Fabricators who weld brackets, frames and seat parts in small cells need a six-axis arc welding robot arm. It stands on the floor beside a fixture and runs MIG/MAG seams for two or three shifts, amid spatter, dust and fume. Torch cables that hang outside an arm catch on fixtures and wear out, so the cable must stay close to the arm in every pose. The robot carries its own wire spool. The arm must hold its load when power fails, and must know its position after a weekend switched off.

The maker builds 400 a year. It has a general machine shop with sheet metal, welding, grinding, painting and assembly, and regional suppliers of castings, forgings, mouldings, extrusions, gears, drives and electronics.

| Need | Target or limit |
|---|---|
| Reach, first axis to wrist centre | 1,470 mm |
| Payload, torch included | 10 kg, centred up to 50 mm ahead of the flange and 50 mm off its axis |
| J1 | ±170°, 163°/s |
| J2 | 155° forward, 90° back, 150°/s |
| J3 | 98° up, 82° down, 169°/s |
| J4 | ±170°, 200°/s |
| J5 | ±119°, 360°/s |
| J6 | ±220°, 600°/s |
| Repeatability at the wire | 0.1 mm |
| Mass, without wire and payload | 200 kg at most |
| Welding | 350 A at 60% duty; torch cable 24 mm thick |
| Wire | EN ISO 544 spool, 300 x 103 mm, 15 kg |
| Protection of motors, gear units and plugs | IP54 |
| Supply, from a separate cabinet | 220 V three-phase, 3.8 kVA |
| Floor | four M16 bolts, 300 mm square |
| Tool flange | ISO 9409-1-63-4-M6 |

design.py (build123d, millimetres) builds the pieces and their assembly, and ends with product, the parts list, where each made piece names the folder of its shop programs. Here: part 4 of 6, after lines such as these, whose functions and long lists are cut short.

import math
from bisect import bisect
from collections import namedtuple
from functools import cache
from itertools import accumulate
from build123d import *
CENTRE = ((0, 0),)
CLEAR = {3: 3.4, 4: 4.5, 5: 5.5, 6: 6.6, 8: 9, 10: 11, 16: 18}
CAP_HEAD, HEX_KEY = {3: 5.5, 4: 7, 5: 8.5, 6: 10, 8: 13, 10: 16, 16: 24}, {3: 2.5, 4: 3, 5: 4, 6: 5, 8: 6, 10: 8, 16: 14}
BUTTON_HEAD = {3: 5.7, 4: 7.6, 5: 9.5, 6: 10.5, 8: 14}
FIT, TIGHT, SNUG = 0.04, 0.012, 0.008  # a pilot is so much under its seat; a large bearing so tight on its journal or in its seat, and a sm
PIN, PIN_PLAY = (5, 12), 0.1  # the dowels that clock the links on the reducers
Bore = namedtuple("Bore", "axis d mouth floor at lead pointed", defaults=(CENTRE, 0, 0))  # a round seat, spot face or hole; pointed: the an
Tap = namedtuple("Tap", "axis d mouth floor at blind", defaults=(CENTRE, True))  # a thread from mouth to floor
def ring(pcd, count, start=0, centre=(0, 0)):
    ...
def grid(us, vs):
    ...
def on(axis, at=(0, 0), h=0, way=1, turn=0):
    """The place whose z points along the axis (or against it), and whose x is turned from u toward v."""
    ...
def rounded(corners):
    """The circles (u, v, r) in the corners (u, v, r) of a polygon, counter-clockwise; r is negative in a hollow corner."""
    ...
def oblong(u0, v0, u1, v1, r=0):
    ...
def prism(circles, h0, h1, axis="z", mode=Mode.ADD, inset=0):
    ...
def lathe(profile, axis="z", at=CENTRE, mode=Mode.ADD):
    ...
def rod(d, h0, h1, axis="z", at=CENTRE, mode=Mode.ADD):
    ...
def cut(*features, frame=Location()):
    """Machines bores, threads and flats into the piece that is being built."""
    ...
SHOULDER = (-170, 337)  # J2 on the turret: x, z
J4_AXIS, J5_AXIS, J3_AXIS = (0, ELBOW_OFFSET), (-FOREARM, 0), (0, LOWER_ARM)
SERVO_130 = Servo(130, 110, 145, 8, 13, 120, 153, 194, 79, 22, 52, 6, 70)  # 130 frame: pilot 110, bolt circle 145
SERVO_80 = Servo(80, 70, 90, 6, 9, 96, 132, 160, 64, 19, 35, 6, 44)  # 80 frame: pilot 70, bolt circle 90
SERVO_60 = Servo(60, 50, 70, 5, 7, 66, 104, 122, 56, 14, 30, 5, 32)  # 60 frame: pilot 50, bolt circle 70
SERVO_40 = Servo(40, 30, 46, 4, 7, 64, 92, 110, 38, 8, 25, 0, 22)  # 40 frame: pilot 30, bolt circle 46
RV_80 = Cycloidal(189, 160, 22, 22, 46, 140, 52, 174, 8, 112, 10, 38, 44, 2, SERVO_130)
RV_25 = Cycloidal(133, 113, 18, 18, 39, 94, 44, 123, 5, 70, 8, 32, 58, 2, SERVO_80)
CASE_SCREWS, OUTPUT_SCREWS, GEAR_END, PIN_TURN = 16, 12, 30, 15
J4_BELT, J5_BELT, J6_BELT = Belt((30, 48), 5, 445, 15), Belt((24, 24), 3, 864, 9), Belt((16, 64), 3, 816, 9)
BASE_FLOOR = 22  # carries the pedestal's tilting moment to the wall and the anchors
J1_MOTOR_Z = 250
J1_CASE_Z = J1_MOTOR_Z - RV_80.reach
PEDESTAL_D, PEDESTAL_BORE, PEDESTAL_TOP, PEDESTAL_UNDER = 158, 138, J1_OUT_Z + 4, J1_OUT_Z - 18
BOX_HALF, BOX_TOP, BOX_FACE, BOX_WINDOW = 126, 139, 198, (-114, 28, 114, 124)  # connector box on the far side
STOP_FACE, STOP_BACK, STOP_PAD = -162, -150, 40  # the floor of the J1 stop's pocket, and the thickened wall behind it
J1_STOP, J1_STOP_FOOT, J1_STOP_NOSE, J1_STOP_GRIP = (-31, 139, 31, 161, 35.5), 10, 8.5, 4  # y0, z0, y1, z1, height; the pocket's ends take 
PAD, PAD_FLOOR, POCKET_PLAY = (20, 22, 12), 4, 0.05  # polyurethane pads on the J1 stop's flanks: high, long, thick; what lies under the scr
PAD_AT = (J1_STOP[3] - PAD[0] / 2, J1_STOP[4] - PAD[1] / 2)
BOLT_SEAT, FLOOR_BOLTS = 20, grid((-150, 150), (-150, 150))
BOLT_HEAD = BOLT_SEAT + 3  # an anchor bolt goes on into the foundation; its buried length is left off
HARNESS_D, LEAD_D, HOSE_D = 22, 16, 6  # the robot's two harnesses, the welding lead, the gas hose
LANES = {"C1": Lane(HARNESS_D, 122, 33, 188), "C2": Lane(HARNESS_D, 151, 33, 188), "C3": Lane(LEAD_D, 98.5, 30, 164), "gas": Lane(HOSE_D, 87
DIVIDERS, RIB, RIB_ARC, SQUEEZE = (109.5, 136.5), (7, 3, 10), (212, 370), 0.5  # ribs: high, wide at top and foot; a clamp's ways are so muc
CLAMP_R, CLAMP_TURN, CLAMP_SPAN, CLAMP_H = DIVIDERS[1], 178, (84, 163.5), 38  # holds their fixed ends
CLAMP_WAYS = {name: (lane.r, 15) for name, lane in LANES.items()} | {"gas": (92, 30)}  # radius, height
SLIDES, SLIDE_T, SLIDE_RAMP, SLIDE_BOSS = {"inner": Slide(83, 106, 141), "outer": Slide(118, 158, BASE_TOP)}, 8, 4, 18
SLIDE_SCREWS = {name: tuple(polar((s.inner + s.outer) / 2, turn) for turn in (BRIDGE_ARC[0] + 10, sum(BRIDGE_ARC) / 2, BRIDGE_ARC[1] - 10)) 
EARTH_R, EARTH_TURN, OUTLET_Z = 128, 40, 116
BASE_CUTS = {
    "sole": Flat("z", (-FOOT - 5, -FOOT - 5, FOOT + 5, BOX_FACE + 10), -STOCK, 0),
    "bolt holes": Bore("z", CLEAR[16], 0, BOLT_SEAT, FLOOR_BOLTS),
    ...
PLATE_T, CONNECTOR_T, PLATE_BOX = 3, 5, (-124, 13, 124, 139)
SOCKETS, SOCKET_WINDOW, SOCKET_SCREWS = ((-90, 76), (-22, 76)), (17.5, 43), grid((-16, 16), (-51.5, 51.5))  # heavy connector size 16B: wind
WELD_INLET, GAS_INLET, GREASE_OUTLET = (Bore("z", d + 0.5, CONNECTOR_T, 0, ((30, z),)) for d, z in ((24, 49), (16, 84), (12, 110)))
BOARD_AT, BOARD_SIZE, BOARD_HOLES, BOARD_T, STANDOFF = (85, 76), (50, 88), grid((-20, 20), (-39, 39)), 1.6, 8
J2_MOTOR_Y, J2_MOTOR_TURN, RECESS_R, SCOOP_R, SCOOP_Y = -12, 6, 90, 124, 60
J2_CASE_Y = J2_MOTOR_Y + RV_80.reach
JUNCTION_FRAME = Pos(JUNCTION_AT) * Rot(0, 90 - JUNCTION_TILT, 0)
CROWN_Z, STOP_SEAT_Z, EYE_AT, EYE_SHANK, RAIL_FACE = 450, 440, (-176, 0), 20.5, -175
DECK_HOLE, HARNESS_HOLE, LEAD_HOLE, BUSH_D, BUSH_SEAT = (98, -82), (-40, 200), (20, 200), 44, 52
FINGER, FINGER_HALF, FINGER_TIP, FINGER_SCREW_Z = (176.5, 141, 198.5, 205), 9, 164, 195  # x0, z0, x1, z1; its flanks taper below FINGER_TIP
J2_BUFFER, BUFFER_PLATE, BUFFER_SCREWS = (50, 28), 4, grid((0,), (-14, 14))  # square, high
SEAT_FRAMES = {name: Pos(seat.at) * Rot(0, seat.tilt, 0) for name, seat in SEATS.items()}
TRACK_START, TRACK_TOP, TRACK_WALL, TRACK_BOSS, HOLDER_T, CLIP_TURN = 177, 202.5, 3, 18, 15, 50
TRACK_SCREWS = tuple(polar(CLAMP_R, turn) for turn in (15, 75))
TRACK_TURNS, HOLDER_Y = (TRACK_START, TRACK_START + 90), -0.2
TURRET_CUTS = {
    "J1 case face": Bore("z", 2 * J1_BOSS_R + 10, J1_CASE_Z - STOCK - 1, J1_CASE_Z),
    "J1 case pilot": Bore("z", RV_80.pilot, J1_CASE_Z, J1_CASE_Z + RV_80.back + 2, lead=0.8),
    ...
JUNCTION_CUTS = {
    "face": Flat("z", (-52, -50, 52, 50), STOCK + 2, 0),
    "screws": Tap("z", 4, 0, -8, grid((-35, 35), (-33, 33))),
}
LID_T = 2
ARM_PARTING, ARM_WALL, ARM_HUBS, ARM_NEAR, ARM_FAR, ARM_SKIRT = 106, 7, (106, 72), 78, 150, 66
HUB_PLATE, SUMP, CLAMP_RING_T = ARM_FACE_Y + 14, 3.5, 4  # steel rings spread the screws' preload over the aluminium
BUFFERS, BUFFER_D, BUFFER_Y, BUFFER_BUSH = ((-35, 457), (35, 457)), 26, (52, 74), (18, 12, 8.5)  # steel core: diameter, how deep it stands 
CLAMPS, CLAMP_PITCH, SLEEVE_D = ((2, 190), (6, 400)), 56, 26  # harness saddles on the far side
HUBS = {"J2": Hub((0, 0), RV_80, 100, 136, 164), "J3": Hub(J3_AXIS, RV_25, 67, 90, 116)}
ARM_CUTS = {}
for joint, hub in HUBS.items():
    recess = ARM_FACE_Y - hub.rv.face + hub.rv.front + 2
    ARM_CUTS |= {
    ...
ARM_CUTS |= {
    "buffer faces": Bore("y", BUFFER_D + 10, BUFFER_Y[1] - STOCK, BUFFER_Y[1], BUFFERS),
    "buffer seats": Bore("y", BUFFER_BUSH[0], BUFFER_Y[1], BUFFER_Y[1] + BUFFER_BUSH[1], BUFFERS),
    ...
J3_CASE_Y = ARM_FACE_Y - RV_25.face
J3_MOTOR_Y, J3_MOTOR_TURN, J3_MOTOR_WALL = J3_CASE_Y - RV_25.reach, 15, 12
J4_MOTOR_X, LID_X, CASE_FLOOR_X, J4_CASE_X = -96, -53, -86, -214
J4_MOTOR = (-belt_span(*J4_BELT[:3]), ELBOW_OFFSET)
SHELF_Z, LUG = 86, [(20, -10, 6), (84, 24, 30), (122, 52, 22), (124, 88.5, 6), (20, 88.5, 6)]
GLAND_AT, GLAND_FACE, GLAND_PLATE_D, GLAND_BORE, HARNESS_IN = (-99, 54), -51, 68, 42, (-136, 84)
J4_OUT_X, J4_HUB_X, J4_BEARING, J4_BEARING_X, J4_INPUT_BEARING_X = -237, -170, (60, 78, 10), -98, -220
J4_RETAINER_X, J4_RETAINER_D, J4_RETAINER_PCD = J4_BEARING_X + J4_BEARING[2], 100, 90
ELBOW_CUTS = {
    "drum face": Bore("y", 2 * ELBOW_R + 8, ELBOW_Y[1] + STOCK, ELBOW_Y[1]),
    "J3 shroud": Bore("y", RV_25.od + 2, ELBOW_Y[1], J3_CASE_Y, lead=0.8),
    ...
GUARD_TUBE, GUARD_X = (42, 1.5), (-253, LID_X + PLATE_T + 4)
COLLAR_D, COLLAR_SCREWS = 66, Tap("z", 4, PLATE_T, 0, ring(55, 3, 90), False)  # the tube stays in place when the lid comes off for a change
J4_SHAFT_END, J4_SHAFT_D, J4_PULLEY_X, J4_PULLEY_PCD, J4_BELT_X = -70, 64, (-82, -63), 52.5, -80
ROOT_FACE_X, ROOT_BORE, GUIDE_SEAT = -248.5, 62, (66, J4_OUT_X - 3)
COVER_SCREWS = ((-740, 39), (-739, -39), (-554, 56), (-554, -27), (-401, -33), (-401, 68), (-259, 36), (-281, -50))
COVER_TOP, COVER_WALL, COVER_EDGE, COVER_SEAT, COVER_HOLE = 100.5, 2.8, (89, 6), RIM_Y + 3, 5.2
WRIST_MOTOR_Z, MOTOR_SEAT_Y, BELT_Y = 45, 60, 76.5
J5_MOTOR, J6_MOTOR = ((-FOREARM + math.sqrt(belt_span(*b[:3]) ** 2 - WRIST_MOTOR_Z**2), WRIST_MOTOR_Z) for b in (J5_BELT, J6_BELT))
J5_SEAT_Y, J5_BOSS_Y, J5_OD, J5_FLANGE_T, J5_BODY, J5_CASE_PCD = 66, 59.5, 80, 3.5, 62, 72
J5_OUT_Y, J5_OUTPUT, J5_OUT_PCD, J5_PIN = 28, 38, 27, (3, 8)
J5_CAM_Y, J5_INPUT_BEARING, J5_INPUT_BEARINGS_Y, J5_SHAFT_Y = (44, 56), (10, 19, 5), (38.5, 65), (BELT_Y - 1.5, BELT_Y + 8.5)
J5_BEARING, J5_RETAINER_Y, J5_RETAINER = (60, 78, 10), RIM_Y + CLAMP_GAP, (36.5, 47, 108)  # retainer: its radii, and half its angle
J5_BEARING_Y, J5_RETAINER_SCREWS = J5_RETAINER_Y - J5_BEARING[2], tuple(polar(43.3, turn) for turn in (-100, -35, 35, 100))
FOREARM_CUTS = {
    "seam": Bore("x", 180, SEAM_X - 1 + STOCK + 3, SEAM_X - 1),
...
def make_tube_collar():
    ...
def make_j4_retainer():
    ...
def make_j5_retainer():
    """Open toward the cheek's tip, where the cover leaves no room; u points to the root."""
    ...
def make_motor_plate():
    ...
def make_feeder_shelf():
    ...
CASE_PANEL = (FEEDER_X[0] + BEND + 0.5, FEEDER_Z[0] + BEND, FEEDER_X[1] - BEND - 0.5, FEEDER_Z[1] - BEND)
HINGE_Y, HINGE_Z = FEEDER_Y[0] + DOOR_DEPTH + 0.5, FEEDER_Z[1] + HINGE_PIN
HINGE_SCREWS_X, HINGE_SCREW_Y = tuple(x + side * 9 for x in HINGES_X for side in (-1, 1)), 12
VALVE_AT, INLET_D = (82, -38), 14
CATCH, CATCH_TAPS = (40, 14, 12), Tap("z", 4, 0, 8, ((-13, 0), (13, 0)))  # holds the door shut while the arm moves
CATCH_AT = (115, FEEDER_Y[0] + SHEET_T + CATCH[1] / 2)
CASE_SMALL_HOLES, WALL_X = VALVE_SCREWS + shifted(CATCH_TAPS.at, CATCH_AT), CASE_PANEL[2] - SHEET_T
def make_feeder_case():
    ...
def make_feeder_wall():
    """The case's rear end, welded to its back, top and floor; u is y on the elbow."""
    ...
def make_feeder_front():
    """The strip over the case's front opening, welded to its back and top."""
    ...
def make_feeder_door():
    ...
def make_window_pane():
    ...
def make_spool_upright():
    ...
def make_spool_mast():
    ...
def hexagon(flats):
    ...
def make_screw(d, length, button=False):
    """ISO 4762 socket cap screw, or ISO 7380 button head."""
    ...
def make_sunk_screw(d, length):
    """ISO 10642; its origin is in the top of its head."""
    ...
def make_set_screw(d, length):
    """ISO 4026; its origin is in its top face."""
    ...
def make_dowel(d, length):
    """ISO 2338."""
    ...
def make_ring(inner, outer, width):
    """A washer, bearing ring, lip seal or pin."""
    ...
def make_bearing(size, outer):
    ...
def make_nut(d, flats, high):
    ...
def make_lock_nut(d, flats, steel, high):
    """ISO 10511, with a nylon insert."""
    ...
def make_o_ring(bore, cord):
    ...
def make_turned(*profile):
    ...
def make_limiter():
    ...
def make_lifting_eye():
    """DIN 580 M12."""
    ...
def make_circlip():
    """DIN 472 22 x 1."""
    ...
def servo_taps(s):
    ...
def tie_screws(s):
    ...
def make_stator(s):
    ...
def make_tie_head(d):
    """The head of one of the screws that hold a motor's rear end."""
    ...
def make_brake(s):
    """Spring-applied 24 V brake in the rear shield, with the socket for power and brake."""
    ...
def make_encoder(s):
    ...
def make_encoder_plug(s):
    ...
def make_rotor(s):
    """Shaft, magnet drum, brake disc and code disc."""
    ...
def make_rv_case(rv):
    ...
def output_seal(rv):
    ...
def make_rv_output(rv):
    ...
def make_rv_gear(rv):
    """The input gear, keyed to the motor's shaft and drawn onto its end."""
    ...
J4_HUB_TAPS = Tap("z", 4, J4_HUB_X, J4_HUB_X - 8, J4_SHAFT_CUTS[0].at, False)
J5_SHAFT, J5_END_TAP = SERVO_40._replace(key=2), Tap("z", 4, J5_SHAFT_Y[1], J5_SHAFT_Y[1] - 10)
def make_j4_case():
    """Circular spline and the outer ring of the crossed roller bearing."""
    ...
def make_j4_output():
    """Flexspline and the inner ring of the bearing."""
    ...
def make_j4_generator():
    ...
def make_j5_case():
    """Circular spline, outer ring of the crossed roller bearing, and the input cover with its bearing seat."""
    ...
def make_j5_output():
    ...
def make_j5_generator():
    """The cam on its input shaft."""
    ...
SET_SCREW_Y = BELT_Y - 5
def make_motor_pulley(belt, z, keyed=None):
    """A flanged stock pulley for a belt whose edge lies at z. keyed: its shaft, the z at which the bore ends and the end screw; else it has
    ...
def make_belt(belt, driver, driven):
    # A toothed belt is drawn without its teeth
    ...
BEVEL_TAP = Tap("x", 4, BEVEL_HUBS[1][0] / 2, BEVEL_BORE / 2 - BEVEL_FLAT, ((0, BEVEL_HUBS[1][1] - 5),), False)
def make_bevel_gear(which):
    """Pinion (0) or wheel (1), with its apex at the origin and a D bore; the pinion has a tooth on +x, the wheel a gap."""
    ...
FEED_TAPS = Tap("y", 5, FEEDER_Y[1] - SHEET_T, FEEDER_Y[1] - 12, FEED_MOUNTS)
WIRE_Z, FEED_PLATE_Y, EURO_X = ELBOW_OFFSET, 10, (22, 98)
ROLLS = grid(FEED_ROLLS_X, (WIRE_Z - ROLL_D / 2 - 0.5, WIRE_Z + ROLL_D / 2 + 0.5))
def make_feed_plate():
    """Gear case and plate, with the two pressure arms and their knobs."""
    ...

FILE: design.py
def make_feed_motor():
    with BuildPart() as part:
        lathe([(0, 112), (20, 112, 3), (20, 226, 3), (0, 226)], "x", ((28, 137),))
        prism(oblong(12, 137, 44, 158), 118, 160, "x")
    return part.part


def make_feed_roll():
    return make_turned((0, -14), (6, -14), (6, -8), (ROLL_D / 2, -8, 1), (ROLL_D / 2, 8, 1), (8, 8), (8, FEED_PLATE_Y), (0, FEED_PLATE_Y))


def make_euro_socket():
    x0, x1 = EURO_X
    return make_turned((2, x0), (11, x0), (11, x0 + 14), (16, x0 + 18, 3), (16, x1 - 20), (12, x1 - 18), (12, x1), (2, x1))


def make_cable_boot():
    x = EURO_X[0]
    return make_turned((TORCH_CABLE_D / 2 + 0.2, x - 42), (14, x - 42), (16, x - 16), (16, x, 3), (2, x), (2, x - 4), (TORCH_CABLE_D / 2 + 0.2, x - 4))


def make_inlet_guide():
    return make_turned((1.5, 221), (6, 221), (6, FEEDER_X[1] + 2), (9, FEEDER_X[1] + 2), (9, FEEDER_X[1] + 16), (7.5, FEEDER_X[1] + 18), (7, FEEDER_X[1] + 95), (4.7, FEEDER_X[1] + 95), (4.7, FEEDER_X[1] + 20), (1.5, FEEDER_X[1] + 20))


VALVE_TAPS = Tap("z", 4, 0, 7, ((-9, 0), (9, 0)))


def make_gas_valve():
    with BuildPart() as part:
        prism(oblong(-15, -13, 15, 13, 2), 0, 22)
        rod(26, 22, 50)
        rod(10, -34, -15, "x", ((0, 14),))
        cut(VALVE_TAPS)
    return part.part


HINGE_HOLES = Bore("z", CLEAR[4], 0, -HINGE_PIN, grid((-9, 9), (HINGE_SCREW_Y,)), 2.25)


def make_hinge_leaf(middle):
    """Half a torque hinge about x; the half with the middle knuckle turns."""
    w = HINGE_W / 2
    with BuildPart() as part:
        prism(oblong(-w, 0, w, HINGE_LEAF), -HINGE_PIN, 0)
        rod(2 * HINGE_PIN + 0.4, -w, w, "x", mode=Mode.SUBTRACT)
        for x0, x1 in [(-5, 5)] if middle else [(-w, -5), (5, w)]:
            rod(2 * HINGE_PIN - 0.1, x0, x1, "x")
            prism(oblong(x0, 0, x1, HINGE_LEAF / 2), -HINGE_PIN, 0)
        rod(3, -6, 6, "x", mode=Mode.SUBTRACT if middle else Mode.ADD)
        cut(HINGE_HOLES)
    return part.part


def make_flush_pull():
    x0, z0, x1, z1 = PULL
    with BuildPart() as part:
        prism(oblong(x0, -z1, x1, -z0, 2), -2, 0)
        prism(oblong(x0 + 1.6, -z1 + 1.6, x1 - 1.6, -z0 - 1.6, 1), 0, 12)
        prism(rounded([(-z0 - 2, SHEET_T), (-z0 - 1, SHEET_T), (-z0 - 2, 7)]), x0 + 6, x1 - 6, "x")
        prism(rounded([(-z1 + 2, SHEET_T), (-z1 + 1, SHEET_T), (-z1 + 2, 7)]), x0 + 9, x1 - 9, "x")
        prism(oblong(x0 + 3, -z1 + 3, x1 - 3, -z0 - 3, 1), SHEET_T, 12, mode=Mode.SUBTRACT)
        prism(oblong(x0 + 2.5, -z1 + 8, x1 - 2.5, -z0 - 14), SHEET_T, 12)
        prism(oblong(x0 + 5, -z1 + 11, x1 - 5, -z0 - 17, 2), -2, 10, mode=Mode.SUBTRACT)
    return part.part


INSULATOR_H = FEEDER_Z[0] - SHELF_Z - SHELF_T
INSULATOR_TAPS = (Tap("z", 6, 0, 9, blind=False), Tap("z", 6, INSULATOR_H, INSULATOR_H - 9, blind=False))


def make_insulator():
    with BuildPart() as part:
        prism(hexagon(INSULATOR_D), 0, INSULATOR_H)
        cut(*INSULATOR_TAPS)
    return part.part


SPINDLE_TAPS = Tap("z", 6, 0, SPOOL_FLANGE, ring(SPOOL_PCD, 3, 100), False)


def make_spool_spindle():
    flange_d, _, length, _ = SPOOL_HUB
    with BuildPart() as part:
        lathe([(0, 0), (flange_d / 2, 0), (flange_d / 2, SPOOL_FLANGE, 2), (10, SPOOL_FLANGE), (10, length + 10), (14, length + 10), (14, length + 18, 2), (0, length + 18)])
        prism(hexagon(HEX_KEY[10]), length + 12, length + 18, mode=Mode.SUBTRACT)  # the screw that sets the drag
        cut(SPINDLE_TAPS)
    return part.part


def make_spool_hub():
    """The spool lies against its disc, and the pin couples it to the drag brake."""
    flange_d, d, length, nut = SPOOL_HUB
    pin, high = DRIVE_PIN
    with BuildPart() as part:
        lathe([(10.05, SPOOL_FLANGE), (d / 2, SPOOL_FLANGE), (d / 2, length), (nut / 2 + 3, length, 2), (nut / 2 + 3, length + 18, 3), (19, length + 18), (19, length + 10), (10.05, length + 10)])
        rod(30, length, length + 18, at=ring(nut + 27, 8), mode=Mode.SUBTRACT)
        prism([(0, 0, flange_d / 2 - 1), (*DRIVE_PIN_AT, pin / 2 + 1)], SPOOL_FLANGE + 0.5, SPOOL_FLANGE + 3)
        rod(20.1, SPOOL_FLANGE, SPOOL_FLANGE + 3, mode=Mode.SUBTRACT)
        lathe([(0, SPOOL_FLANGE + 3), (pin / 2, SPOOL_FLANGE + 3), (pin / 2, SPOOL_FLANGE + 3 + high, 2), (0, SPOOL_FLANGE + 3 + high)], at=(DRIVE_PIN_AT,))
    return part.part


def make_conduit_fitting():
    z = GUIDE[2]
    with BuildPart() as part:
        lathe([(2, -26), (4.5, -26), (6, -20), (6, z), (8, z), (8, z + 20), (2, z + 20)])
        prism(hexagon(21), z, z + 6)
        cut(Bore("z", 4, -26, z + 20))
    return part.part


def make_conduit_coupling():
    z = GUIDE[2] + 20
    return make_turned((2, z), (12, z, 2), (12, z + 26, 2), (10, z + 30), (10, z + 40), (8, z + 44), (7, z + 80), (4.7, z + 80), (4.7, z + 30), (2, z + 30))


def make_harness_socket():
    """A heavy rectangular bulkhead connector, with the cheeks of its two levers."""
    w, h = SOCKET_WINDOW
    with BuildPart() as part:
        prism(oblong(-w - 4, -h - 13.5, w + 4, h + 13.5, 4), 0, 4)
        prism(oblong(-w - 4, -h - 3.5, w + 4, h + 3.5, 4), 4, 27)
        prism(oblong(-w + 0.5, -h + 0.5, w - 0.5, h - 0.5, 2), -15, 0)
        prism(oblong(-w, -h, w, h, 2), 14, 27, mode=Mode.SUBTRACT)
        for side, end in grid((-1, 1), (-1, 1)):
            prism([(end * (h - 18), 15, 6), (end * (h - 6), 36, 5)], side * (w + 4), side * (w + 11), "x")
        cut(Bore("z", CLEAR[4], 4, 0, SOCKET_SCREWS))
    return part.part


SADDLE_TIER = SLEEVE_D + 2.5


def make_saddle():
    """The sleeve lies in its lower tier; the welding lead and the gas hose lie in the upper one, in free air."""
    r, half, top = SLEEVE_D / 2 + 0.5, CLAMP_PITCH / 2, SADDLE_TIER + LEAD_D + 1
    with BuildPart() as part:
        prism(oblong(-half - 7, -9, half + 7, 9, 3), 0, 1.5)
        prism(rounded([(-r - 1.5, 0), (r + 1.5, 0), (r + 1.5, top + 1.5, 5.5), (-r - 1.5, top + 1.5, 5.5)]), -9, 9, "y")
        prism(rounded([(-r, 0), (r, 0), (r, 2 * r, r - 0.1), (-r, 2 * r, r - 0.1)]), -9, 9, "y", Mode.SUBTRACT)
        prism(oblong(-r, SADDLE_TIER, r, top, 4), -9, 9, "y", Mode.SUBTRACT)
        cut(Bore("z", CLEAR[5], 1.5, 0, grid((-half, half), (0,))))
    return part.part


BUFFER_H = BUFFER_Y[1] - BUFFER_Y[0]


def make_buffer():
    return make_turned((BUFFER_BUSH[0] / 2, 0), (BUFFER_D / 2, 0), (BUFFER_D / 2, BUFFER_H, 2), (BUFFER_BUSH[0] / 2, BUFFER_H))


def make_buffer_bush():
    d, sunk, well = BUFFER_BUSH
    return make_turned((4.2, -sunk), (d / 2 - 0.6, -sunk), (d / 2 - FIT / 2, 0.6 - sunk), (d / 2 - FIT / 2, 0), (d / 2, 0), (d / 2, BUFFER_H - 0.5), (6.8, BUFFER_H - 0.5), (6.8, BUFFER_H - well), (4.2, BUFFER_H - well))


def make_stop_pad():
    """Its screw bears on a washer that is moulded in."""
    high, long, thick = PAD
    with BuildPart() as part:
        prism(oblong(-high / 2, -long / 2, high / 2, long / 2, 1), 0, thick)
        cut(Bore("z", CLEAR[4], PAD_FLOOR, 0), Bore("z", BUTTON_HEAD[4] + 0.6, thick, PAD_FLOOR))
    return part.part


def make_j2_buffer(z0, z1, d):
    """The block, or the steel plate to which it is bonded; d: the holes for the screws, or the wells for their heads."""
    half = J2_BUFFER[0] / 2
    with BuildPart() as part:
        prism(oblong(-half, -half, half, half, 3), z0, z1)
        cut(Bore("z", d, z1, z0, BUFFER_SCREWS))
    return part.part


CLIP_AT, CLIP_T = (113.5, 214), 2  # the radius and height at which it holds C1


def make_harness_clip():
    """A rubber-lined P-clip, about its screw."""
    (x, z), r = (CLIP_AT[0] - CLAMP_R, CLIP_AT[1] - TRACK_TOP), CLIP_AT[1] - TRACK_TOP + CLIP_T
    with BuildPart() as part:
        rod(2 * r, -7.5, 7.5, "y", ((x, z),))
        prism(oblong(x, -7.5, 7, 7.5), -CLIP_T, 0)
        cut(Bore("y", HARNESS_D - SQUEEZE, -7.5, 7.5, ((x, z),)), Bore("z", CLEAR[5], 0, -CLIP_T))
    return part.part


def make_grommet():
    r = GROMMET_D / 2
    return make_turned((r - 3, -2), (r + 2, -2, 0.8), (r + 2, 0), (r, 0), (r, PLATE_T), (r + 3, PLATE_T), (r + 3, PLATE_T + 4, 2), (r - 3, PLATE_T + 4))


def make_cable_bush(d):
    """Slit, with a rib that holds in the hole; it grips a harness of d."""
    r = BUSH_D / 2
    return make_turned((d / 2, -5), (r - 0.5, -5), (r + 0.5, -2.5), (r, -2.5), (r, 0), (r + 3, 0), (r + 3, 3, 1.5), (d / 2, 3, 1.5))


LEAD_WAYS = ((LEAD_D, (-4, 0)), (HOSE_D, (9, 0)))  # the welding lead and the gas hose, side by side
DECK_WAYS = ((12, (-11.5, 3)), (12, (1, -3)), (8, (12, 2)))  # the tails of C1: to J1, to J2, to J2's encoder


def make_way_bush(ways):
    r = BUSH_D / 2
    with BuildPart() as part:
        lathe([(0, -5), (r - 0.5, -5), (r + 0.5, -2.5), (r, -2.5), (r, 0), (r + 3, 0), (r + 3, 3, 1.5), (0, 3)])
        cut(*(Bore("z", d, 3, -5, (at,)) for d, at in ways))
    return part.part


def make_tube_bush():
    # Its ribs, which grip in the tube, are left off
    r, wall = GUARD_TUBE[0] / 2, GUARD_TUBE[1]
    return make_turned((r - wall - 0.8, -6), (r - wall, -6), (r - wall, 0), (r - 0.1, 0), (r - 0.1, 2, 0.8), (r - wall - 0.8, 2, 1))


def make_cable_clamp():
    """Its two halves are drawn as one"""
    x0, x1 = (r - CLAMP_R for r in CLAMP_SPAN)
    with BuildPart() as part:
        prism(rounded([(x0 + 7, 0), (x1 - 7, 0), (x1, 7), (x1, CLAMP_H, 2), (x0, CLAMP_H, 2), (x0, 7)]), -12, 12, "y")
        cut(Bore("z", CLEAR[5], CLAMP_H, 0), *(Bore("y", LANES[name].d - SQUEEZE, -12, 12, ((r - CLAMP_R, z),)) for name, (r, z) in CLAMP_WAYS.items()))
    return part.part


def make_panel_socket():
    """For the coupling 50-70 of IEC 60974-12, with its pin of 13."""
    return make_turned((0, -22), (12, -22), (12, 0), (16, 0), (16, 16, 2), (6.5, 16), (6.5, -12), (0, -12))


def make_gas_coupling():
    return make_turned((2, -16), (8, -16), (8, 0), (11, 0), (11, 14, 2), (4, 14), (4, 0), (2, 0))


def make_grease_outlet():
    """A bulkhead union for the hose of 8, with its cap."""
    with BuildPart() as part:
        lathe([(0, -6), (4, -6), (4, -16), (6, -16), (6, 12, 1), (0, 12)])
        prism(hexagon(15), 0, 5)
    return part.part


def make_grease_elbow():
    top = PEDESTAL_UNDER + 11
    with BuildPart() as part:
        lathe([(0, OUTLET_Z - 7), (7, OUTLET_Z - 7, 3), (7, top - 15), (4, top - 15), (4, top), (0, top)])
        prism(hexagon(14), top - 15, top - 9)
        rod(13, 0, 20, "y", ((0, OUTLET_Z),))
        cut(Bore("z", 5, top, OUTLET_Z), Bore("y", 8, 20, -2, ((0, OUTLET_Z),)))
    return part.part


def make_earth_lug():
    with BuildPart() as part:
        plate([(0, 0, 5.5), (0, 9, 3)], 1, [(6.4, CENTRE)])
        rod(5.6, 9, 20, "y", ((0, 3.2),))
    return part.part


def make_door_catch():
    w, deep, high = CATCH
    with BuildPart() as part:
        prism(oblong(-w / 2, -deep / 2, w / 2, deep / 2, 2), 0, high)
        cut(CATCH_TAPS)
    return part.part


def make_grease_nipple():
    with BuildPart() as part:
        lathe([(0, -6), (3, -6), (3, 4), (2, 6), (3.2, 8.5, 1), (2, 11), (0, 11)])
        prism(hexagon(8), 0, 4)
    return part.part


# ---------------------------------------------------------------- places
def heads(frame, feature, h, way):
    """Places of screws in a feature's holes: their heads bear at h and point that way."""
    return [frame * on(feature.axis, place, h, way) for place in feature.at]


J1_RV, J2_RV, J3_RV = TURRET * on("z", h=J1_CASE_Z, way=-1), TURRET * on("y", SHOULDER, J2_CASE_Y), ELBOW * on("y", h=J3_CASE_Y)
J1_SERVO, J2_SERVO = TURRET * on("z", h=J1_MOTOR_Z, way=-1, turn=-90), TURRET * on("y", SHOULDER, J2_MOTOR_Y, turn=J2_MOTOR_TURN)
J3_SERVO, J4_SERVO = ELBOW * on("y", h=J3_MOTOR_Y, turn=270 - J3_MOTOR_TURN), ELBOW * on("x", J4_MOTOR, J4_MOTOR_X, turn=-90)
J5_SERVO, J6_SERVO = FORE * on("y", J5_MOTOR, MOTOR_SEAT_Y, turn=-90), FORE * on("y", J6_MOTOR, -MOTOR_SEAT_Y, -1, -90)
J1_OUTPUT, J2_OUTPUT, J3_OUTPUT = on("z", h=J1_CASE_Z, way=-1), ARM * on("y", h=J2_CASE_Y), ARM * on("y", J3_AXIS, J3_CASE_Y)
MAIN_SERVOS, WRIST_SERVOS = (J1_SERVO, J2_SERVO), (J5_SERVO, J6_SERVO)
ROLL_IN, ROLL_OUT = ELBOW * on("x", J4_AXIS), FORE * on("x")
PITCH_IN, PITCH_OUT = FORE * on("y", J5_AXIS), WRIST * on("y")
CROSS, PINION, TOOL = WRIST * on("y", way=-1, turn=180), WRIST * on("x", PINION_AT, way=-1, turn=180), WRIST * on("x", way=-1, turn=-90)
SIDE = on("y", way=-1)  # stands a flat up: its (u, v) is (x, z), and its z points to the near side

CONNECTORS, JUNCTION_LID = Pos(0, BOX_FACE + CONNECTOR_T, 0) * SIDE, TURRET * JUNCTION_FRAME
RAIL = TURRET * Pos(0, RAIL_FACE, 0) * SIDE
MAST = RAIL * Pos(*MAST_TOP, RAIL_T - BRACKET_T) * Rot(0, 0, -MAST_TILT)
GUIDE_BLOCK, SPOOL = MAST * on("y", GUIDE_AT), RAIL * Pos(*SPOOL_AT, RAIL_T + UPRIGHT_T)
CASE, DOOR = ELBOW * Pos(0, FEEDER_Y[1], 0) * SIDE, ELBOW * on("y", h=FEEDER_Y[0])
WIRE, VALVE = ELBOW * on("x", (0, WIRE_Z)), ELBOW * Pos(*VALVE_AT, FEEDER_Z[0] + SHEET_T)
HINGES = [ELBOW * Pos(x, HINGE_Y, HINGE_Z) for x in HINGES_X]
LEAVES = [hinge * Rot(0, 0, turn) for turn in (0, 180) for hinge in HINGES]
MOTOR_PLATES = [FORE * on("y", J5_MOTOR, MOTOR_SEAT_Y + PLATE_T, -1), FORE * on("y", J6_MOTOR, -MOTOR_SEAT_Y, -1)]
CELL_DOOR = CONNECTORS * Pos(*BOARD_AT, -LID_T)
BOARD = CELL_DOOR * Pos(0, 0, STANDOFF + 2)
J1_STOP_AT, J2_STOP_AT = on("x", h=STOP_FACE, way=-1, turn=180), TURRET * Pos(0, 0, STOP_SEAT_Z)
STOP_PADS, FINGER_AT = [J1_STOP_AT * on("x", PAD_AT, side * J1_STOP_NOSE, side) for side in (-1, 1)], TURRET * on("x", h=FINGER[0], turn=90)
J2_BUFFERS, TRACKS = [TURRET * frame for frame in SEAT_FRAMES.values()], [TURRET * Rot(0, 0, turn) for turn in TRACK_TURNS]
HOLDER_AT, CLIP = TRACKS[0] * Pos(0, HOLDER_Y, 0) * SIDE, TURRET * Rot(0, 0, CLIP_TURN) * Pos(CLAMP_R, 0, TRACK_TOP)
COLLAR = ROLL_IN * Pos(0, 0, LID_X - PLATE_T)
CLAMP = Rot(0, 0, CLAMP_TURN) * Pos(CLAMP_R, 0, BASE_FLOOR)
DECK_BUSH, TURRET_BUSH, LEAD_BUSH, ELBOW_BUSH = (p for frame, seat in ((TURRET, TURRET_CUTS["deck seat"]), (TURRET, TURRET_CUTS["harness seat"]), (ELBOW, ELBOW_CUTS["harness seat"])) for p in heads(frame, seat, seat.floor, 1))
NIPPLES = heads(TURRET, TURRET_CUTS["J1 grease"], J1_MOTOR_Z, 1) + heads(TURRET, TURRET_CUTS["J2 grease"], J2_MOTOR_Y, -1) + heads(ELBOW, ELBOW_CUTS["J3 grease"], J3_MOTOR_Y, -1)
HUB_FACES = [ARM * on("y", hub.at, HUB_PLATE) for hub in HUBS.values()]
EARTH, DOOR_CATCH = Rot(0, 0, EARTH_TURN) * Pos(EARTH_R, 0, BASE_FLOOR), ELBOW * Pos(*CATCH_AT, FEEDER_Z[0] + SHEET_T)
SADDLES = [ARM * on("y", at, ARM_FAR) for at in CLAMPS]

if __name__ == "__main__":
    screw = make_screw
    assembly = Compound(children=[
        Pos() * make_base(),  # Base-1
        *[p * make_ring(17, 30, 3) for p in heads(Pos(), BASE_CUTS["bolt holes"], BOLT_SEAT, 1)],  # Floor washer
        *[p * screw(16, BOLT_HEAD) for p in heads(Pos(), BASE_CUTS["bolt holes"], BOLT_HEAD, 1)],  # Floor bolt
        J1_STOP_AT * make_j1_stop(),  # J1 stop-1
        *[p * screw(8, 16, True) for p in heads(Pos(), BASE_CUTS["stop screws"], STOP_FACE - J1_STOP_GRIP, -1)],  # J1 stop screw
        *[p * make_stop_pad() for p in STOP_PADS],  # Stop pad
        *[p * Pos(0, 0, PAD_FLOOR) * screw(4, 10, True) for p in STOP_PADS],  # Pad screw, thread lock
        Pos(0, 0, SLIDES["inner"].seat) * make_inner_slide(),  # Inner slide-1
        Pos(0, 0, SLIDES["outer"].seat) * make_outer_slide(),  # Outer slide-1
        *[Pos(*at, SLIDES[name].seat + SLIDE_SCREW_TOP) * make_sunk_screw(5, 16) for name, places in SLIDE_SCREWS.items() for at in places],  # Slide screw, thread lock
        Pos() * make_grease_elbow(),  # Grease elbow-1
        CLAMP * make_cable_clamp(),  # Cable clamp-1
        CLAMP * Pos(0, 0, CLAMP_H) * screw(5, 50),  # Clamp screw-1
        EARTH * make_earth_lug(),  # Earth lug-1
        EARTH * Pos(0, 0, 1) * screw(6, 10),  # Earth screw-1
        CONNECTORS * make_connector_plate(),  # Connector plate-1
        *[p * screw(5, 12) for p in heads(Pos(), BASE_CUTS["plate screws"], BOX_FACE + CONNECTOR_T, 1)],  # Connector plate screw
        *[CONNECTORS * on("z", at, 0, -1) * make_harness_socket() for at in SOCKETS],  # Harness socket
        *[p * screw(4, 8) for p in heads(CONNECTORS, SOCKET_HOLES, -4, -1)],  # Socket screw
        heads(CONNECTORS, WELD_INLET, 0, -1)[0] * make_panel_socket(),  # Welding socket-1
        heads(CONNECTORS, WELD_INLET, CONNECTOR_T, 1)[0] * make_nut(24, 36, 12),  # Welding socket nut-1
        heads(CONNECTORS, GAS_INLET, 0, -1)[0] * make_gas_coupling(),  # Gas coupling-1
        heads(CONNECTORS, GAS_INLET, CONNECTOR_T, 1)[0] * make_nut(16, 24, 8),  # Socket nut-1
        heads(CONNECTORS, GREASE_OUTLET, 0, -1)[0] * make_grease_outlet(),  # Grease outlet-1
        heads(CONNECTORS, GREASE_OUTLET, CONNECTOR_T, 1)[0] * make_nut(12, 18, 6),  # Outlet nut-1
        CELL_DOOR * make_battery_door(),  # Battery door-1
        *[p * screw(4, 6, True) for p in heads(CONNECTORS, BATTERY_TAPS, -LID_T, -1)],  # Battery door screw
        *[CELL_DOOR * Pos(*at, 0) * make_ring(3, STANDOFF_D, STANDOFF + 2) for at in BOARD_HOLES],  # Standoff
        BOARD * make_battery_board(),  # Battery board-1
        *[BOARD * Pos(*at, BOARD_T) * screw(3, 6) for at in BOARD_HOLES],  # Board screw

        TURRET * make_turret(),  # Turret-1
        *[p * make_rv_case(RV_80) for p in (J1_RV, J2_RV)],  # Main reducer case
        *[p * make_rv_output(RV_80) for p in (J1_OUTPUT, J2_OUTPUT)],  # Main reducer output
        *[p * Pos(0, 0, RV_80.reach) * make_rv_gear(RV_80) for p in MAIN_SERVOS],  # Main reducer input gear
        *[p * Pos(0, 0, -8) * make_o_ring(RV_80.pilot - 3, 2) for p in (J1_RV, J2_RV)],  # Main case seal
        *[p * Pos(0, 0, RV_80.face - 0.8) * make_o_ring(output_seal(RV_80), 2) for p in (J1_OUTPUT, J2_OUTPUT)],  # Main output seal
        *[p * Pos(*at, RV_80.flange) * screw(8, 35) for p in (J1_RV, J2_RV) for at in ring(RV_80.case_pcd, CASE_SCREWS)],  # Main case screw
        *[p * screw(10, 35) for p in heads(Pos(), BASE_CUTS["output holes"], PEDESTAL_UNDER, -1)],  # J1 output screw
        *[p * Pos(*ring(rv.out_pcd, 1, -PIN_TURN)[0], rv.face - PIN[1] / 2) * make_dowel(*PIN) for p, rv in ((J1_OUTPUT, RV_80), (J2_OUTPUT, RV_80), (J3_OUTPUT, RV_25))],  # Output dowel
        *[p * make_stator(SERVO_130) for p in MAIN_SERVOS],  # Main motor stator
        *[p * make_rotor(SERVO_130) for p in MAIN_SERVOS],  # Main motor rotor
        *[p * make_brake(SERVO_130) for p in MAIN_SERVOS],  # Main motor brake
        *[p * make_encoder(SERVO_130) for p in MAIN_SERVOS],  # Main motor encoder
        *[p * make_encoder_plug(SERVO_130) for p in MAIN_SERVOS],  # Main motor plug
        *[p * on("z", at, -SERVO_130.brake - 0.35 * (SERVO_130.length - SERVO_130.brake), -1) * make_nut(3, 6, 3) for p in MAIN_SERVOS for at in tie_screws(SERVO_130)],  # Main motor tie nut
        *[p * on("z", at, -SERVO_130.brake, -1) * make_tie_head(8) for p in MAIN_SERVOS for at in ring(114, 4, 45)],  # Main motor shield screw
        *[p * Pos(0, 0, -0.8) * make_o_ring(SERVO_130.pilot + 3, 2) for p in MAIN_SERVOS],  # Main motor seal
        *[p * on("z", at, -SERVO_130.plate, -1) * screw(8, 25) for p in MAIN_SERVOS for at in ring(SERVO_130.pcd, 4, 45)],  # Main motor screw, thread sealant
        *[p * Pos(0, 0, s.shaft_length + 22) * screw(6, 35) for p, s in ((J1_SERVO, SERVO_130), (J2_SERVO, SERVO_130), (J3_SERVO, SERVO_80))],  # Input gear screw, thread lock
        *[p * make_grease_nipple() for p in NIPPLES],  # Grease nipple
        *[p * make_ring(6.2, 10, 1) for p in HUB_FACES],  # Drain washer
        *[p * Pos(0, 0, 1) * screw(6, 10) for p in HUB_FACES],  # Drain screw
        TURRET * Pos(*EYE_AT, CROWN_Z) * make_lifting_eye(),  # Lifting eye-1
        J2_STOP_AT * make_j2_stop(),  # J2 stop-1
        *[p * screw(8, 22) for p in heads(TURRET, TURRET_CUTS["stop screws"], STOP_SEAT_Z + J2_STOP_GRIP, 1)],  # J2 stop screw
        *[p * make_j2_buffer(BUFFER_PLATE, J2_BUFFER[1], CAP_HEAD[6] + 1.5) for p in J2_BUFFERS],  # J2 buffer
        *[p * make_j2_buffer(0, BUFFER_PLATE, CLEAR[6]) for p in J2_BUFFERS],  # J2 buffer plate
        *[p * Pos(*at, BUFFER_PLATE) * screw(6, 14) for p in J2_BUFFERS for at in BUFFER_SCREWS],  # J2 buffer screw
        FINGER_AT * make_stop_finger(),  # Stop finger-1
        heads(FINGER_AT, FINGER_HOLE, FINGER_T, 1)[0] * screw(6, 30),  # Finger screw-1
        *[p * make_harness_track() for p in TRACKS],  # Harness track
        *[p * on("z", at, TRACK_UNDER, -1) * screw(5, 12, True) for p in TRACKS for at in TRACK_SCREWS],  # Track screw, thread lock
        HOLDER_AT * make_turret_clamp(),  # Turret clamp-1
        HOLDER_AT * make_harness_jaw(),  # Harness jaw-1
        heads(HOLDER_AT, HOLDER["Harness jaw"].holes[0], HARNESS_JAW_Z, -1)[0] * screw(5, 40, True),  # Harness jaw screw, thread lock-1
        HOLDER_AT * make_lead_jaw(),  # Lead jaw-1
        heads(HOLDER_AT, HOLDER["Lead jaw"].holes[0], LEAD_JAW_Z, -1)[0] * screw(4, 20, True),  # Lead jaw screw-1
        CLIP * make_harness_clip(),  # Harness clip-1
        CLIP * on("z", h=-CLIP_T, way=-1) * screw(5, 12, True),  # Track screw, thread lock-5
        DECK_BUSH * make_way_bush(DECK_WAYS),  # Cable bush-1
        *[p * make_cable_bush(SLEEVE_D) for p in (TURRET_BUSH, ELBOW_BUSH)],  # Sleeve bush
        LEAD_BUSH * make_way_bush(LEAD_WAYS),  # Lead bush-1
        JUNCTION_LID * make_junction_lid(),  # Junction lid-1
        *[p * screw(4, 8, True) for p in heads(JUNCTION_LID, JUNCTION_CUTS["screws"], LID_T, 1)],  # Junction screw

        RAIL * make_spool_rail(),  # Spool rail-1
        RAIL * Pos(*RAIL_CUTS[0].at[2], RAIL_T) * screw(8, 20, True),  # Rail screw-1
        RAIL * Pos(0, 0, RAIL_T) * make_spool_upright(),  # Spool upright-1
        *[RAIL * Pos(*at, RAIL_T + UPRIGHT_T) * screw(8, 25, True) for at in RAIL_CUTS[0].at[:2]],  # Bracket screw
        *[RAIL * Pos(*at, RAIL_T + UPRIGHT_T) * screw(8, 16, True) for at in UPRIGHT_SCREWS],  # Upright screw, thread lock
        MAST * make_spool_mast(),  # Spool mast-1
        SPOOL * make_spool_spindle(),  # Spool spindle-1
        SPOOL * make_spool_hub(),  # Spool hub-1
        *[p * screw(6, 20, True) for p in heads(SPOOL, SPINDLE_TAPS, -UPRIGHT_T - BRACKET_T, -1)],  # Spindle screw
        GUIDE_BLOCK * make_conduit_block(),  # Conduit block-1
        *[p * screw(5, 25, True) for p in heads(GUIDE_BLOCK, GUIDE_HOLES[1], GUIDE[2], 1)],  # Block screw
        *[p * make_lock_nut(5, 8, 4.7, 6.2) for p in heads(GUIDE_BLOCK, GUIDE_HOLES[1], -BRACKET_T, -1)],  # Block nut
        GUIDE_BLOCK * make_conduit_fitting(),  # Conduit fitting-1
        GUIDE_BLOCK * make_conduit_coupling(),  # Conduit coupling-1
        GUIDE_BLOCK * on("z", way=-1) * make_nut(12, 18, 10.8),  # Fitting nut-1

        ARM * make_lower_arm(),  # Lower arm-1
        HUB_FACES[0] * make_j2_clamp_ring(),  # J2 clamp ring-1
        HUB_FACES[1] * make_j3_clamp_ring(),  # J3 clamp ring-1
        *[p * screw(10, 35) for p in heads(ARM, ARM_CUTS["J2 holes"], HUB_PLATE + CLAMP_RING_T, 1)],  # J2 output screw
        *[p * screw(8, 30) for p in heads(ARM, ARM_CUTS["J3 holes"], HUB_PLATE + CLAMP_RING_T, 1)],  # J3 output screw
        ARM * on("y", h=ARM_FAR) * make_shoulder_cover(),  # Shoulder cover-1
        ARM * on("y", J3_AXIS, ARM_FAR) * make_elbow_cover(),  # Elbow cover-1
        *[p * screw(4, 8, True) for j in HUBS for p in heads(ARM, ARM_CUTS[f"{j} cover screws"], ARM_FAR + LID_T, 1)],  # Hub cover screw
        *[ARM * on("y", at, BUFFER_Y[1], -1) * make_buffer() for at in BUFFERS],  # J3 buffer
        *[ARM * on("y", at, BUFFER_Y[1], -1) * make_buffer_bush() for at in BUFFERS],  # J3 buffer bush
        *[p * screw(8, 40) for p in heads(ARM, ARM_CUTS["buffer screws"], BUFFER_Y[0] + BUFFER_BUSH[2], -1)],  # Buffer screw
        *[p * make_saddle() for p in SADDLES],  # Harness saddle
        *[p * screw(5, 10, True) for p in heads(ARM, ARM_CUTS["saddle screws"], ARM_FAR + 1.5, 1)],  # Saddle screw

        ELBOW * make_elbow_housing(),  # Elbow housing-1
        J3_RV * make_rv_case(RV_25),  # J3 reducer case-1
        J3_OUTPUT * make_rv_output(RV_25),  # J3 reducer output-1
        J3_SERVO * Pos(0, 0, RV_25.reach) * make_rv_gear(RV_25),  # J3 reducer input gear-1
        J3_RV * Pos(0, 0, -8) * make_o_ring(RV_25.pilot - 3, 2),  # J3 case seal-1
        J3_OUTPUT * Pos(0, 0, RV_25.face - 0.8) * make_o_ring(output_seal(RV_25), 2),  # J3 output seal-1
        *[J3_RV * Pos(*at, RV_25.flange) * screw(5, 30) for at in ring(RV_25.case_pcd, CASE_SCREWS)],  # J3 case screw
        J3_SERVO * make_stator(SERVO_80),  # J3 motor stator-1
        J3_SERVO * make_rotor(SERVO_80),  # J3 motor rotor-1
        J3_SERVO * make_brake(SERVO_80),  # J3 motor brake-1
        J3_SERVO * make_encoder(SERVO_80),  # J3 motor encoder-1
        *[J3_SERVO * on("z", at, -SERVO_80.brake, -1) * make_tie_head(5) for at in ring(71, 4, 45)],  # J3 motor shield screw
        J3_SERVO * Pos(0, 0, -0.8) * make_o_ring(SERVO_80.pilot + 3, 2),  # J3 motor seal-1
        *[p * screw(6, 20) for p in heads(ELBOW, ELBOW_CUTS["J3 motor screws"], J3_MOTOR_Y - SERVO_80.plate, -1)],  # J3 motor screw, thread sealant
        ELBOW * on("y", GLAND_AT, GLAND_FACE, -1) * make_gland_plate(),  # Gland plate-1
        ELBOW * on("y", GLAND_AT, GLAND_FACE, -1) * make_grommet(),  # Grommet-1
        *[p * screw(4, 8, True) for p in heads(ELBOW, ELBOW_CUTS["gland screws"], GLAND_FACE - PLATE_T, -1)],  # Gland screw
        ROLL_IN * make_j4_case(),  # J4 reducer case-1
        ROLL_OUT * make_j4_output(),  # J4 flexspline-1
        ROLL_OUT * Pos(*FOREARM_CUTS["dowel hole"].at[0], J4_OUT_X - PIN[1] / 2) * make_dowel(*PIN),  # Output dowel-4
        ROLL_IN * make_j4_generator(),  # J4 wave generator-1
        ROLL_IN * Pos(0, 0, J4_INPUT_BEARING_X) * make_bearing(J4_BEARING, False),  # J4 input bearing inner ring-1
        ROLL_IN * Pos(0, 0, J4_INPUT_BEARING_X) * make_bearing(J4_BEARING, True),  # J4 input bearing outer ring-1
        *[p * screw(5, 22) for p in heads(ELBOW, ELBOW_CUTS["J4 case screws"], J4_CASE_X - 12, -1)],  # J4 case screw
        ROLL_IN * make_j4_shaft(),  # J4 shaft-1
        *[p * screw(4, 12) for p in heads(ROLL_IN, J4_HUB_TAPS, J4_HUB_X + 6, 1)],  # J4 shaft screw, thread lock
        ROLL_IN * Pos(0, 0, J4_BEARING_X) * make_bearing(J4_BEARING, False),  # J4 bearing inner ring-1
        ROLL_IN * Pos(0, 0, J4_BEARING_X) * make_bearing(J4_BEARING, True),  # J4 bearing outer ring-1
        ROLL_IN * Pos(0, 0, J4_RETAINER_X) * make_j4_retainer(),  # J4 retainer-1
        *[p * screw(4, 10, True) for p in heads(ELBOW, ELBOW_CUTS["J4 retainer screws"], J4_RETAINER_X + PLATE_T, 1)],  # J4 retainer screw, thread lock
        ROLL_IN * make_j4_pulley(),  # J4 pulley-1
        *[p * screw(4, 14) for p in heads(ROLL_IN, J4_SHAFT_CUTS[1], J4_PULLEY_X[1], 1)],  # J4 pulley screw, thread lock
        J4_SERVO * make_stator(SERVO_60),  # J4 motor stator-1
        J4_SERVO * make_rotor(SERVO_60),  # J4 motor rotor-1
        J4_SERVO * make_brake(SERVO_60),  # J4 motor brake-1
        J4_SERVO * make_encoder(SERVO_60),  # J4 motor encoder-1
        *[J4_SERVO * on("z", at, -SERVO_60.length, -1) * make_tie_head(4) for at in ring(44, 4, 45)],  # J4 motor cap screw
        *[p * make_ring(4.3, 9, 0.8) for p in heads(ELBOW, ELBOW_CUTS["J4 motor screws"], J4_MOTOR_X - SERVO_60.plate, -1)],  # J4 motor washer
        *[p * screw(4, 16) for p in heads(ELBOW, ELBOW_CUTS["J4 motor screws"], J4_MOTOR_X - SERVO_60.plate - 0.8, -1)],  # J4 motor screw
        J4_SERVO * Pos(0, 0, -J4_MOTOR_X) * make_motor_pulley(J4_BELT, J4_BELT_X, (SERVO_60, J4_MOTOR_X + SERVO_60.shaft_length, 5)),  # J4 motor pulley-1
        J4_SERVO * Pos(0, 0, J4_BELT_X + J4_BELT.width + 1.5 - J4_MOTOR_X) * screw(5, 14),  # J4 pulley end screw, thread lock-1
        ELBOW * on("x", h=J4_BELT_X) * make_belt(J4_BELT, J4_MOTOR, J4_AXIS),  # J4 belt-1
        ELBOW * on("x", h=LID_X) * make_belt_lid(),  # Belt lid-1
        ROLL_IN * make_guard_tube(),  # Guard tube-1
        COLLAR * make_tube_collar(),  # Tube collar-1
        *[p * screw(4, 6, True) for p in heads(COLLAR, COLLAR_SCREWS, 2 * PLATE_T, 1)],  # Collar screw, thread lock
        *[ELBOW * on("x", J4_AXIS, x, way) * make_tube_bush() for x, way in zip(GUARD_X, (-1, 1))],  # Tube bush
        *[p * screw(4, 10, True) for p in heads(ELBOW, ELBOW_CUTS["lid screws"], LID_X + PLATE_T, 1)],  # Belt lid screw

        ELBOW * Pos(0, 0, SHELF_Z) * make_feeder_shelf(),  # Feeder shelf-1
        *[p * screw(6, 12) for p in heads(ELBOW, ELBOW_CUTS["shelf screws"], SHELF_Z + SHELF_T, 1)],  # Shelf screw, thread lock
        *[p * screw(5, 6, True) for p in heads(ELBOW * Pos(0, 0, SHELF_Z), SHELF_SIDE_TAPS, -SHELF_HALF, -1)],  # Shelf side screw, thread lock
        *[ELBOW * Pos(*at, SHELF_Z + SHELF_T) * make_insulator() for at in INSULATORS],  # Feeder insulator
        *[ELBOW * on("z", at, SHELF_Z, -1) * screw(6, 10, True) for at in INSULATORS],  # Insulator screw
        CASE * make_feeder_case(),  # Feeder case-1
        ELBOW * on("x", h=WALL_X) * make_feeder_wall(),  # Feeder wall-1
        ELBOW * on("x", h=CASE_PANEL[0]) * make_feeder_front(),  # Feeder front-1
        DOOR_CATCH * make_door_catch(),  # Door catch-1
        *[p * screw(4, 8, True) for p in heads(DOOR_CATCH, CATCH_TAPS, -SHEET_T, -1)],  # Catch screw
        *[ELBOW * Pos(*at, FEEDER_Z[0] + SHEET_T) * screw(6, 8, True) for at in INSULATORS],  # Feeder case screw
        ELBOW * make_feed_plate(),  # Feed plate-1
        ELBOW * make_feed_motor(),  # Feed motor-1
        *[ELBOW * on("y", at) * make_feed_roll() for at in ROLLS],  # Feed roll
        WIRE * make_euro_socket(),  # Torch socket-1
        WIRE * make_cable_boot(),  # Torch plug-1
        ELBOW * Pos(EURO_X[0] + 7, 0, WIRE_Z + 11) * make_turned((0, 0), (4, 0), (4, 2), (7, 2), (7, 13, 3), (0, 13)),  # Socket knob-1
        WIRE * make_inlet_guide(),  # Inlet guide-1
        *[p * screw(5, 10, True) for p in heads(ELBOW, FEED_TAPS, FEEDER_Y[1], 1)],  # Feed plate screw
        VALVE * make_gas_valve(),  # Gas valve-1

        *[p * screw(4, 8, True) for p in heads(VALVE, VALVE_TAPS, -SHEET_T, -1)],  # Valve screw
        DOOR * make_feeder_door(),  # Feeder door-1
        *[p * make_window_pane() for p in (ELBOW * Pos(0, FEEDER_Y[0] + SHEET_T + PANE_T, 0) * SIDE, ELBOW * on("y", (PULL[0] + PULL[2], 0), FEEDER_Y[0] + SHEET_T, turn=180))],  # Window pane
        DOOR * make_flush_pull(),  # Door pull-1
        *[p * make_hinge_leaf(False) for p in HINGES],  # Case hinge leaf
        *[p * Rot(0, 0, 180) * make_hinge_leaf(True) for p in HINGES],  # Door hinge leaf
        *[p * make_sunk_screw(4, 12) for leaf in LEAVES for p in heads(leaf, HINGE_HOLES, 0, 1)],  # Hinge screw
        *[p * make_lock_nut(4, 7, 3.2, 5) for leaf in LEAVES for p in heads(leaf, HINGE_HOLES, -HINGE_PIN - SHEET_T, -1)],  # Hinge nut

        FORE * make_forearm(),  # Forearm-1
        *[p * screw(6, 22) for p in heads(FORE, FOREARM_CUTS["output holes"], ROOT_FACE_X, -1)],  # J4 output screw
        ROLL_OUT * make_tube_guide(),  # Tube guide-1
        FORE * make_near_cover(),  # Near cover-1
        FORE * make_far_cover(),  # Far cover-1
        *[FORE * on("y", at, side * COVER_SEAT, side) * screw(4, 10) for side in (-1, 1) for at in COVER_SCREWS],  # Cover screw, nylon patch
        *[p * make_stator(SERVO_40) for p in WRIST_SERVOS],  # Wrist motor stator
        *[p * make_rotor(SERVO_40) for p in WRIST_SERVOS],  # Wrist motor rotor
        *[p * make_brake(SERVO_40) for p in WRIST_SERVOS],  # Wrist motor brake
        *[p * make_encoder(SERVO_40) for p in WRIST_SERVOS],  # Wrist motor encoder
        *[p * make_motor_plate() for p in MOTOR_PLATES],  # Motor plate
        *[p * screw(4, 8) for servo in WRIST_SERVOS for p in heads(servo, servo_taps(SERVO_40), PLATE_T, 1)],  # Wrist motor screw
        *[p * screw(4, 10) for name, side in (("far", 1), ("near", -1)) for p in heads(FORE, FOREARM_CUTS[f"{name} plate screws"], side * (MOTOR_SEAT_Y + PLATE_T), side)],  # Motor plate screw, thread lock
        J5_SERVO * Pos(0, 0, -MOTOR_SEAT_Y) * make_motor_pulley(J5_BELT, BELT_Y),  # J5 motor pulley-1
        J6_SERVO * Pos(0, 0, -MOTOR_SEAT_Y) * make_motor_pulley(J6_BELT, BELT_Y),  # J6 motor pulley-1
        *[p * on("x", (0, SET_SCREW_Y - MOTOR_SEAT_Y), SERVO_40.shaft / 2 - BEVEL_FLAT + 5) * make_set_screw(3, 5) for p in WRIST_SERVOS],  # Pulley set screw, thread lock
        FORE * Pos(0, BELT_Y + J5_BELT.width, 0) * SIDE * make_belt(J5_BELT, J5_MOTOR, J5_AXIS),  # J5 belt-1
        FORE * Pos(0, -BELT_Y, 0) * SIDE * make_belt(J6_BELT, J6_MOTOR, J5_AXIS),  # J6 belt-1
        PITCH_IN * make_j5_case(),  # J5 reducer case-1
        PITCH_OUT * make_j5_output(),  # J5 flexspline-1
        PITCH_IN * make_j5_generator(),  # J5 wave generator-1
        *[PITCH_IN * Pos(0, 0, y) * make_bearing(J5_INPUT_BEARING, False) for y in J5_INPUT_BEARINGS_Y],  # J5 input bearing inner ring
        *[PITCH_IN * Pos(0, 0, y) * make_bearing(J5_INPUT_BEARING, True) for y in J5_INPUT_BEARINGS_Y],  # J5 input bearing outer ring
        PITCH_OUT * Pos(*ring(J5_OUT_PCD, 1, -30)[0], J5_OUT_Y - J5_PIN[1] / 2) * make_dowel(*J5_PIN),  # J5 dowel-1
        *[p * screw(3, 10) for p in heads(FORE, FOREARM_CUTS["J5 case screws"], J5_SEAT_Y + J5_FLANGE_T, 1)],  # J5 case screw
        PITCH_IN * make_motor_pulley(J5_BELT, BELT_Y, (J5_SHAFT, J5_SHAFT_Y[1] + 0.3, 4)),  # J5 pulley-1
        PITCH_IN * Pos(0, 0, BELT_Y + J5_BELT.width + 1.5) * screw(4, 10),  # J5 pulley screw, thread lock-1

        WRIST * make_wrist_housing(),  # Wrist housing-1
        *[p * screw(5, 16) for p in heads(WRIST, WRIST_CUTS["output holes"], WRIST_CUTS["head seat"].floor, -1)],  # J5 output screw
        WRIST * on("y", h=-EAR_FLOOR) * make_ring(0, ACCESS_D, CAP_T),  # Ear cap-1
        *[WRIST * Pos(*at, z) * make_set_screw(5, 6) for at, z in zip(GREASE_PLUGS, (NEAR_EAR_R - 1, HEAD_R - 10))],  # Grease plug, thread sealant
        CROSS * make_trunnion(),  # Trunnion-1
        *[p * screw(3, 16) for p in heads(CROSS, TRUNNION_CUTS[1], TRUNNION_CUTS[1].floor, 1)],  # Trunnion screw
        CROSS * Pos(0, 0, J5_BEARING_Y) * make_bearing(J5_BEARING, False),  # J5 bearing inner ring-1
        CROSS * Pos(0, 0, J5_BEARING_Y) * make_bearing(J5_BEARING, True),  # J5 bearing outer ring-1
        CROSS * make_trunnion_spacer(),  # Trunnion spacer-1
        FORE * on("y", J5_AXIS, -J5_RETAINER_Y, -1) * make_j5_retainer(),  # J5 retainer-1
        *[p * screw(3, 8, True) for p in heads(FORE, FOREARM_CUTS["J5 retainer screws"], -J5_RETAINER_Y - LID_T, -1)],  # J5 retainer screw, thread lock
        CROSS * Pos(0, 0, CROSS_SEAL_Y) * make_ring(*CROSS_SEAL),  # Cross shaft seal-1
        CROSS * make_cross_shaft(),  # Cross shaft-1
        *[CROSS * Pos(0, 0, y) * make_bearing(CROSS_BEARING, False) for y in CROSS_BEARINGS_Y],  # Cross bearing inner ring
        *[CROSS * Pos(0, 0, y) * make_bearing(CROSS_BEARING, True) for y in CROSS_BEARINGS_Y],  # Cross bearing outer ring
        CROSS * make_j6_pulley(),  # J6 pulley-1
        *[p * screw(3, 6, True) for p in heads(CROSS, CROSS_CUTS[0], J6_PULLEY_TOP, 1)],  # J6 pulley screw, thread lock
        CROSS * Pos(0, 0, -PINION_Y) * make_bevel_gear(0),  # Bevel pinion-1
        PINION * make_bevel_gear(1),  # Bevel wheel-1
        CROSS * Pos(0, 0, BEVEL_HUBS[0][1] - PINION_Y) * make_ring(BEVEL_BORE + 0.1, 14, CROSS_BEARINGS_Y[0] + PINION_Y - BEVEL_HUBS[0][1]),  # Cross shim-1
        CROSS * on("z", h=BEVEL_FRONTS[0] - PINION_Y, way=-1) * make_ring(5.3, 10, 1),  # Bevel washer-1
        CROSS * on("z", h=BEVEL_FRONTS[0] - PINION_Y - 1, way=-1) * screw(5, 8, True),  # Bevel end screw, thread lock-1
        PINION * on("x", BEVEL_TAP.at[0], BEVEL_TAP.floor + 5) * make_set_screw(4, 5),  # Bevel set screw, thread lock-1
        PINION * Pos(0, ECCENTRIC, 0) * make_pinion_sleeve(),  # Pinion sleeve-1
        *[WRIST * Pos(*at, ECCENTRIC + SLEEVE_R + 8) * make_set_screw(5, 8) for at in SLEEVE_SCREWS],  # Sleeve set screw, thread lock
        PINION * make_pinion_shaft(),  # Pinion shaft-1
        PINION * make_pinion_spacer(),  # Pinion spacer-1
        PINION * make_outer_spacer(),  # Outer spacer-1
        PINION * make_bevel_shim(),  # Bevel shim-1
        *[PINION * Pos(0, 0, x) * make_bearing(PINION_BEARING, False) for x in PINION_BEARINGS_X],  # Pinion bearing inner ring
        *[PINION * Pos(0, 0, x) * make_bearing(PINION_BEARING, True) for x in PINION_BEARINGS_X],  # Pinion bearing outer ring
        PINION * Pos(0, 0, PINION_SHOULDER + 0.05) * make_circlip(),  # Circlip-1
        TOOL * make_wrist_liner(),  # Wrist liner-1
        TOOL * make_bearing_ring(),  # Bearing ring-1
        TOOL * make_bearing_retainer(),  # Bearing retainer-1
        *[p * screw(4, 30) for p in heads(TOOL, HEAD_HOLES, RETAINER_HEADS.floor, 1)],  # Head screw
        TOOL * Pos(0, 0, J6_BEARING_X) * make_bearing(J6_BEARING, False),  # J6 bearing inner ring-1
        TOOL * Pos(0, 0, J6_BEARING_X) * make_bearing(J6_BEARING, True),  # J6 bearing outer ring-1
        TOOL * Pos(0, 0, RETAINER_X - 1.5 - SEAL[2]) * make_ring(*SEAL),  # Flange seal-1
        TOOL * make_tool_flange(),  # Tool flange-1
        TOOL * Pos(0, 0, (LINER_GROOVE.mouth + LINER_GROOVE.floor) / 2) * make_o_ring(*LINER_SEAL),  # Liner seal-1
        TOOL * make_ring_gear(),  # Ring gear-1
        *[p * screw(3, 10) for p in heads(TOOL, RING_GEAR_HOLES, GEAR_WEB[0], -1)],  # Ring gear screw, thread lock

        TOOL * Pos(*DOWEL_AT[0], FLANGE_X[1] - 8) * make_dowel(DOWEL, 16),  # Flange dowel-1
        TOOL * make_torch_adapter(),  # Torch adapter-1
        *[p * make_limiter() for p in heads(TOOL, ADAPTER_CUTS[0], FLANGE_X[1], 1)],  # Adapter sleeve
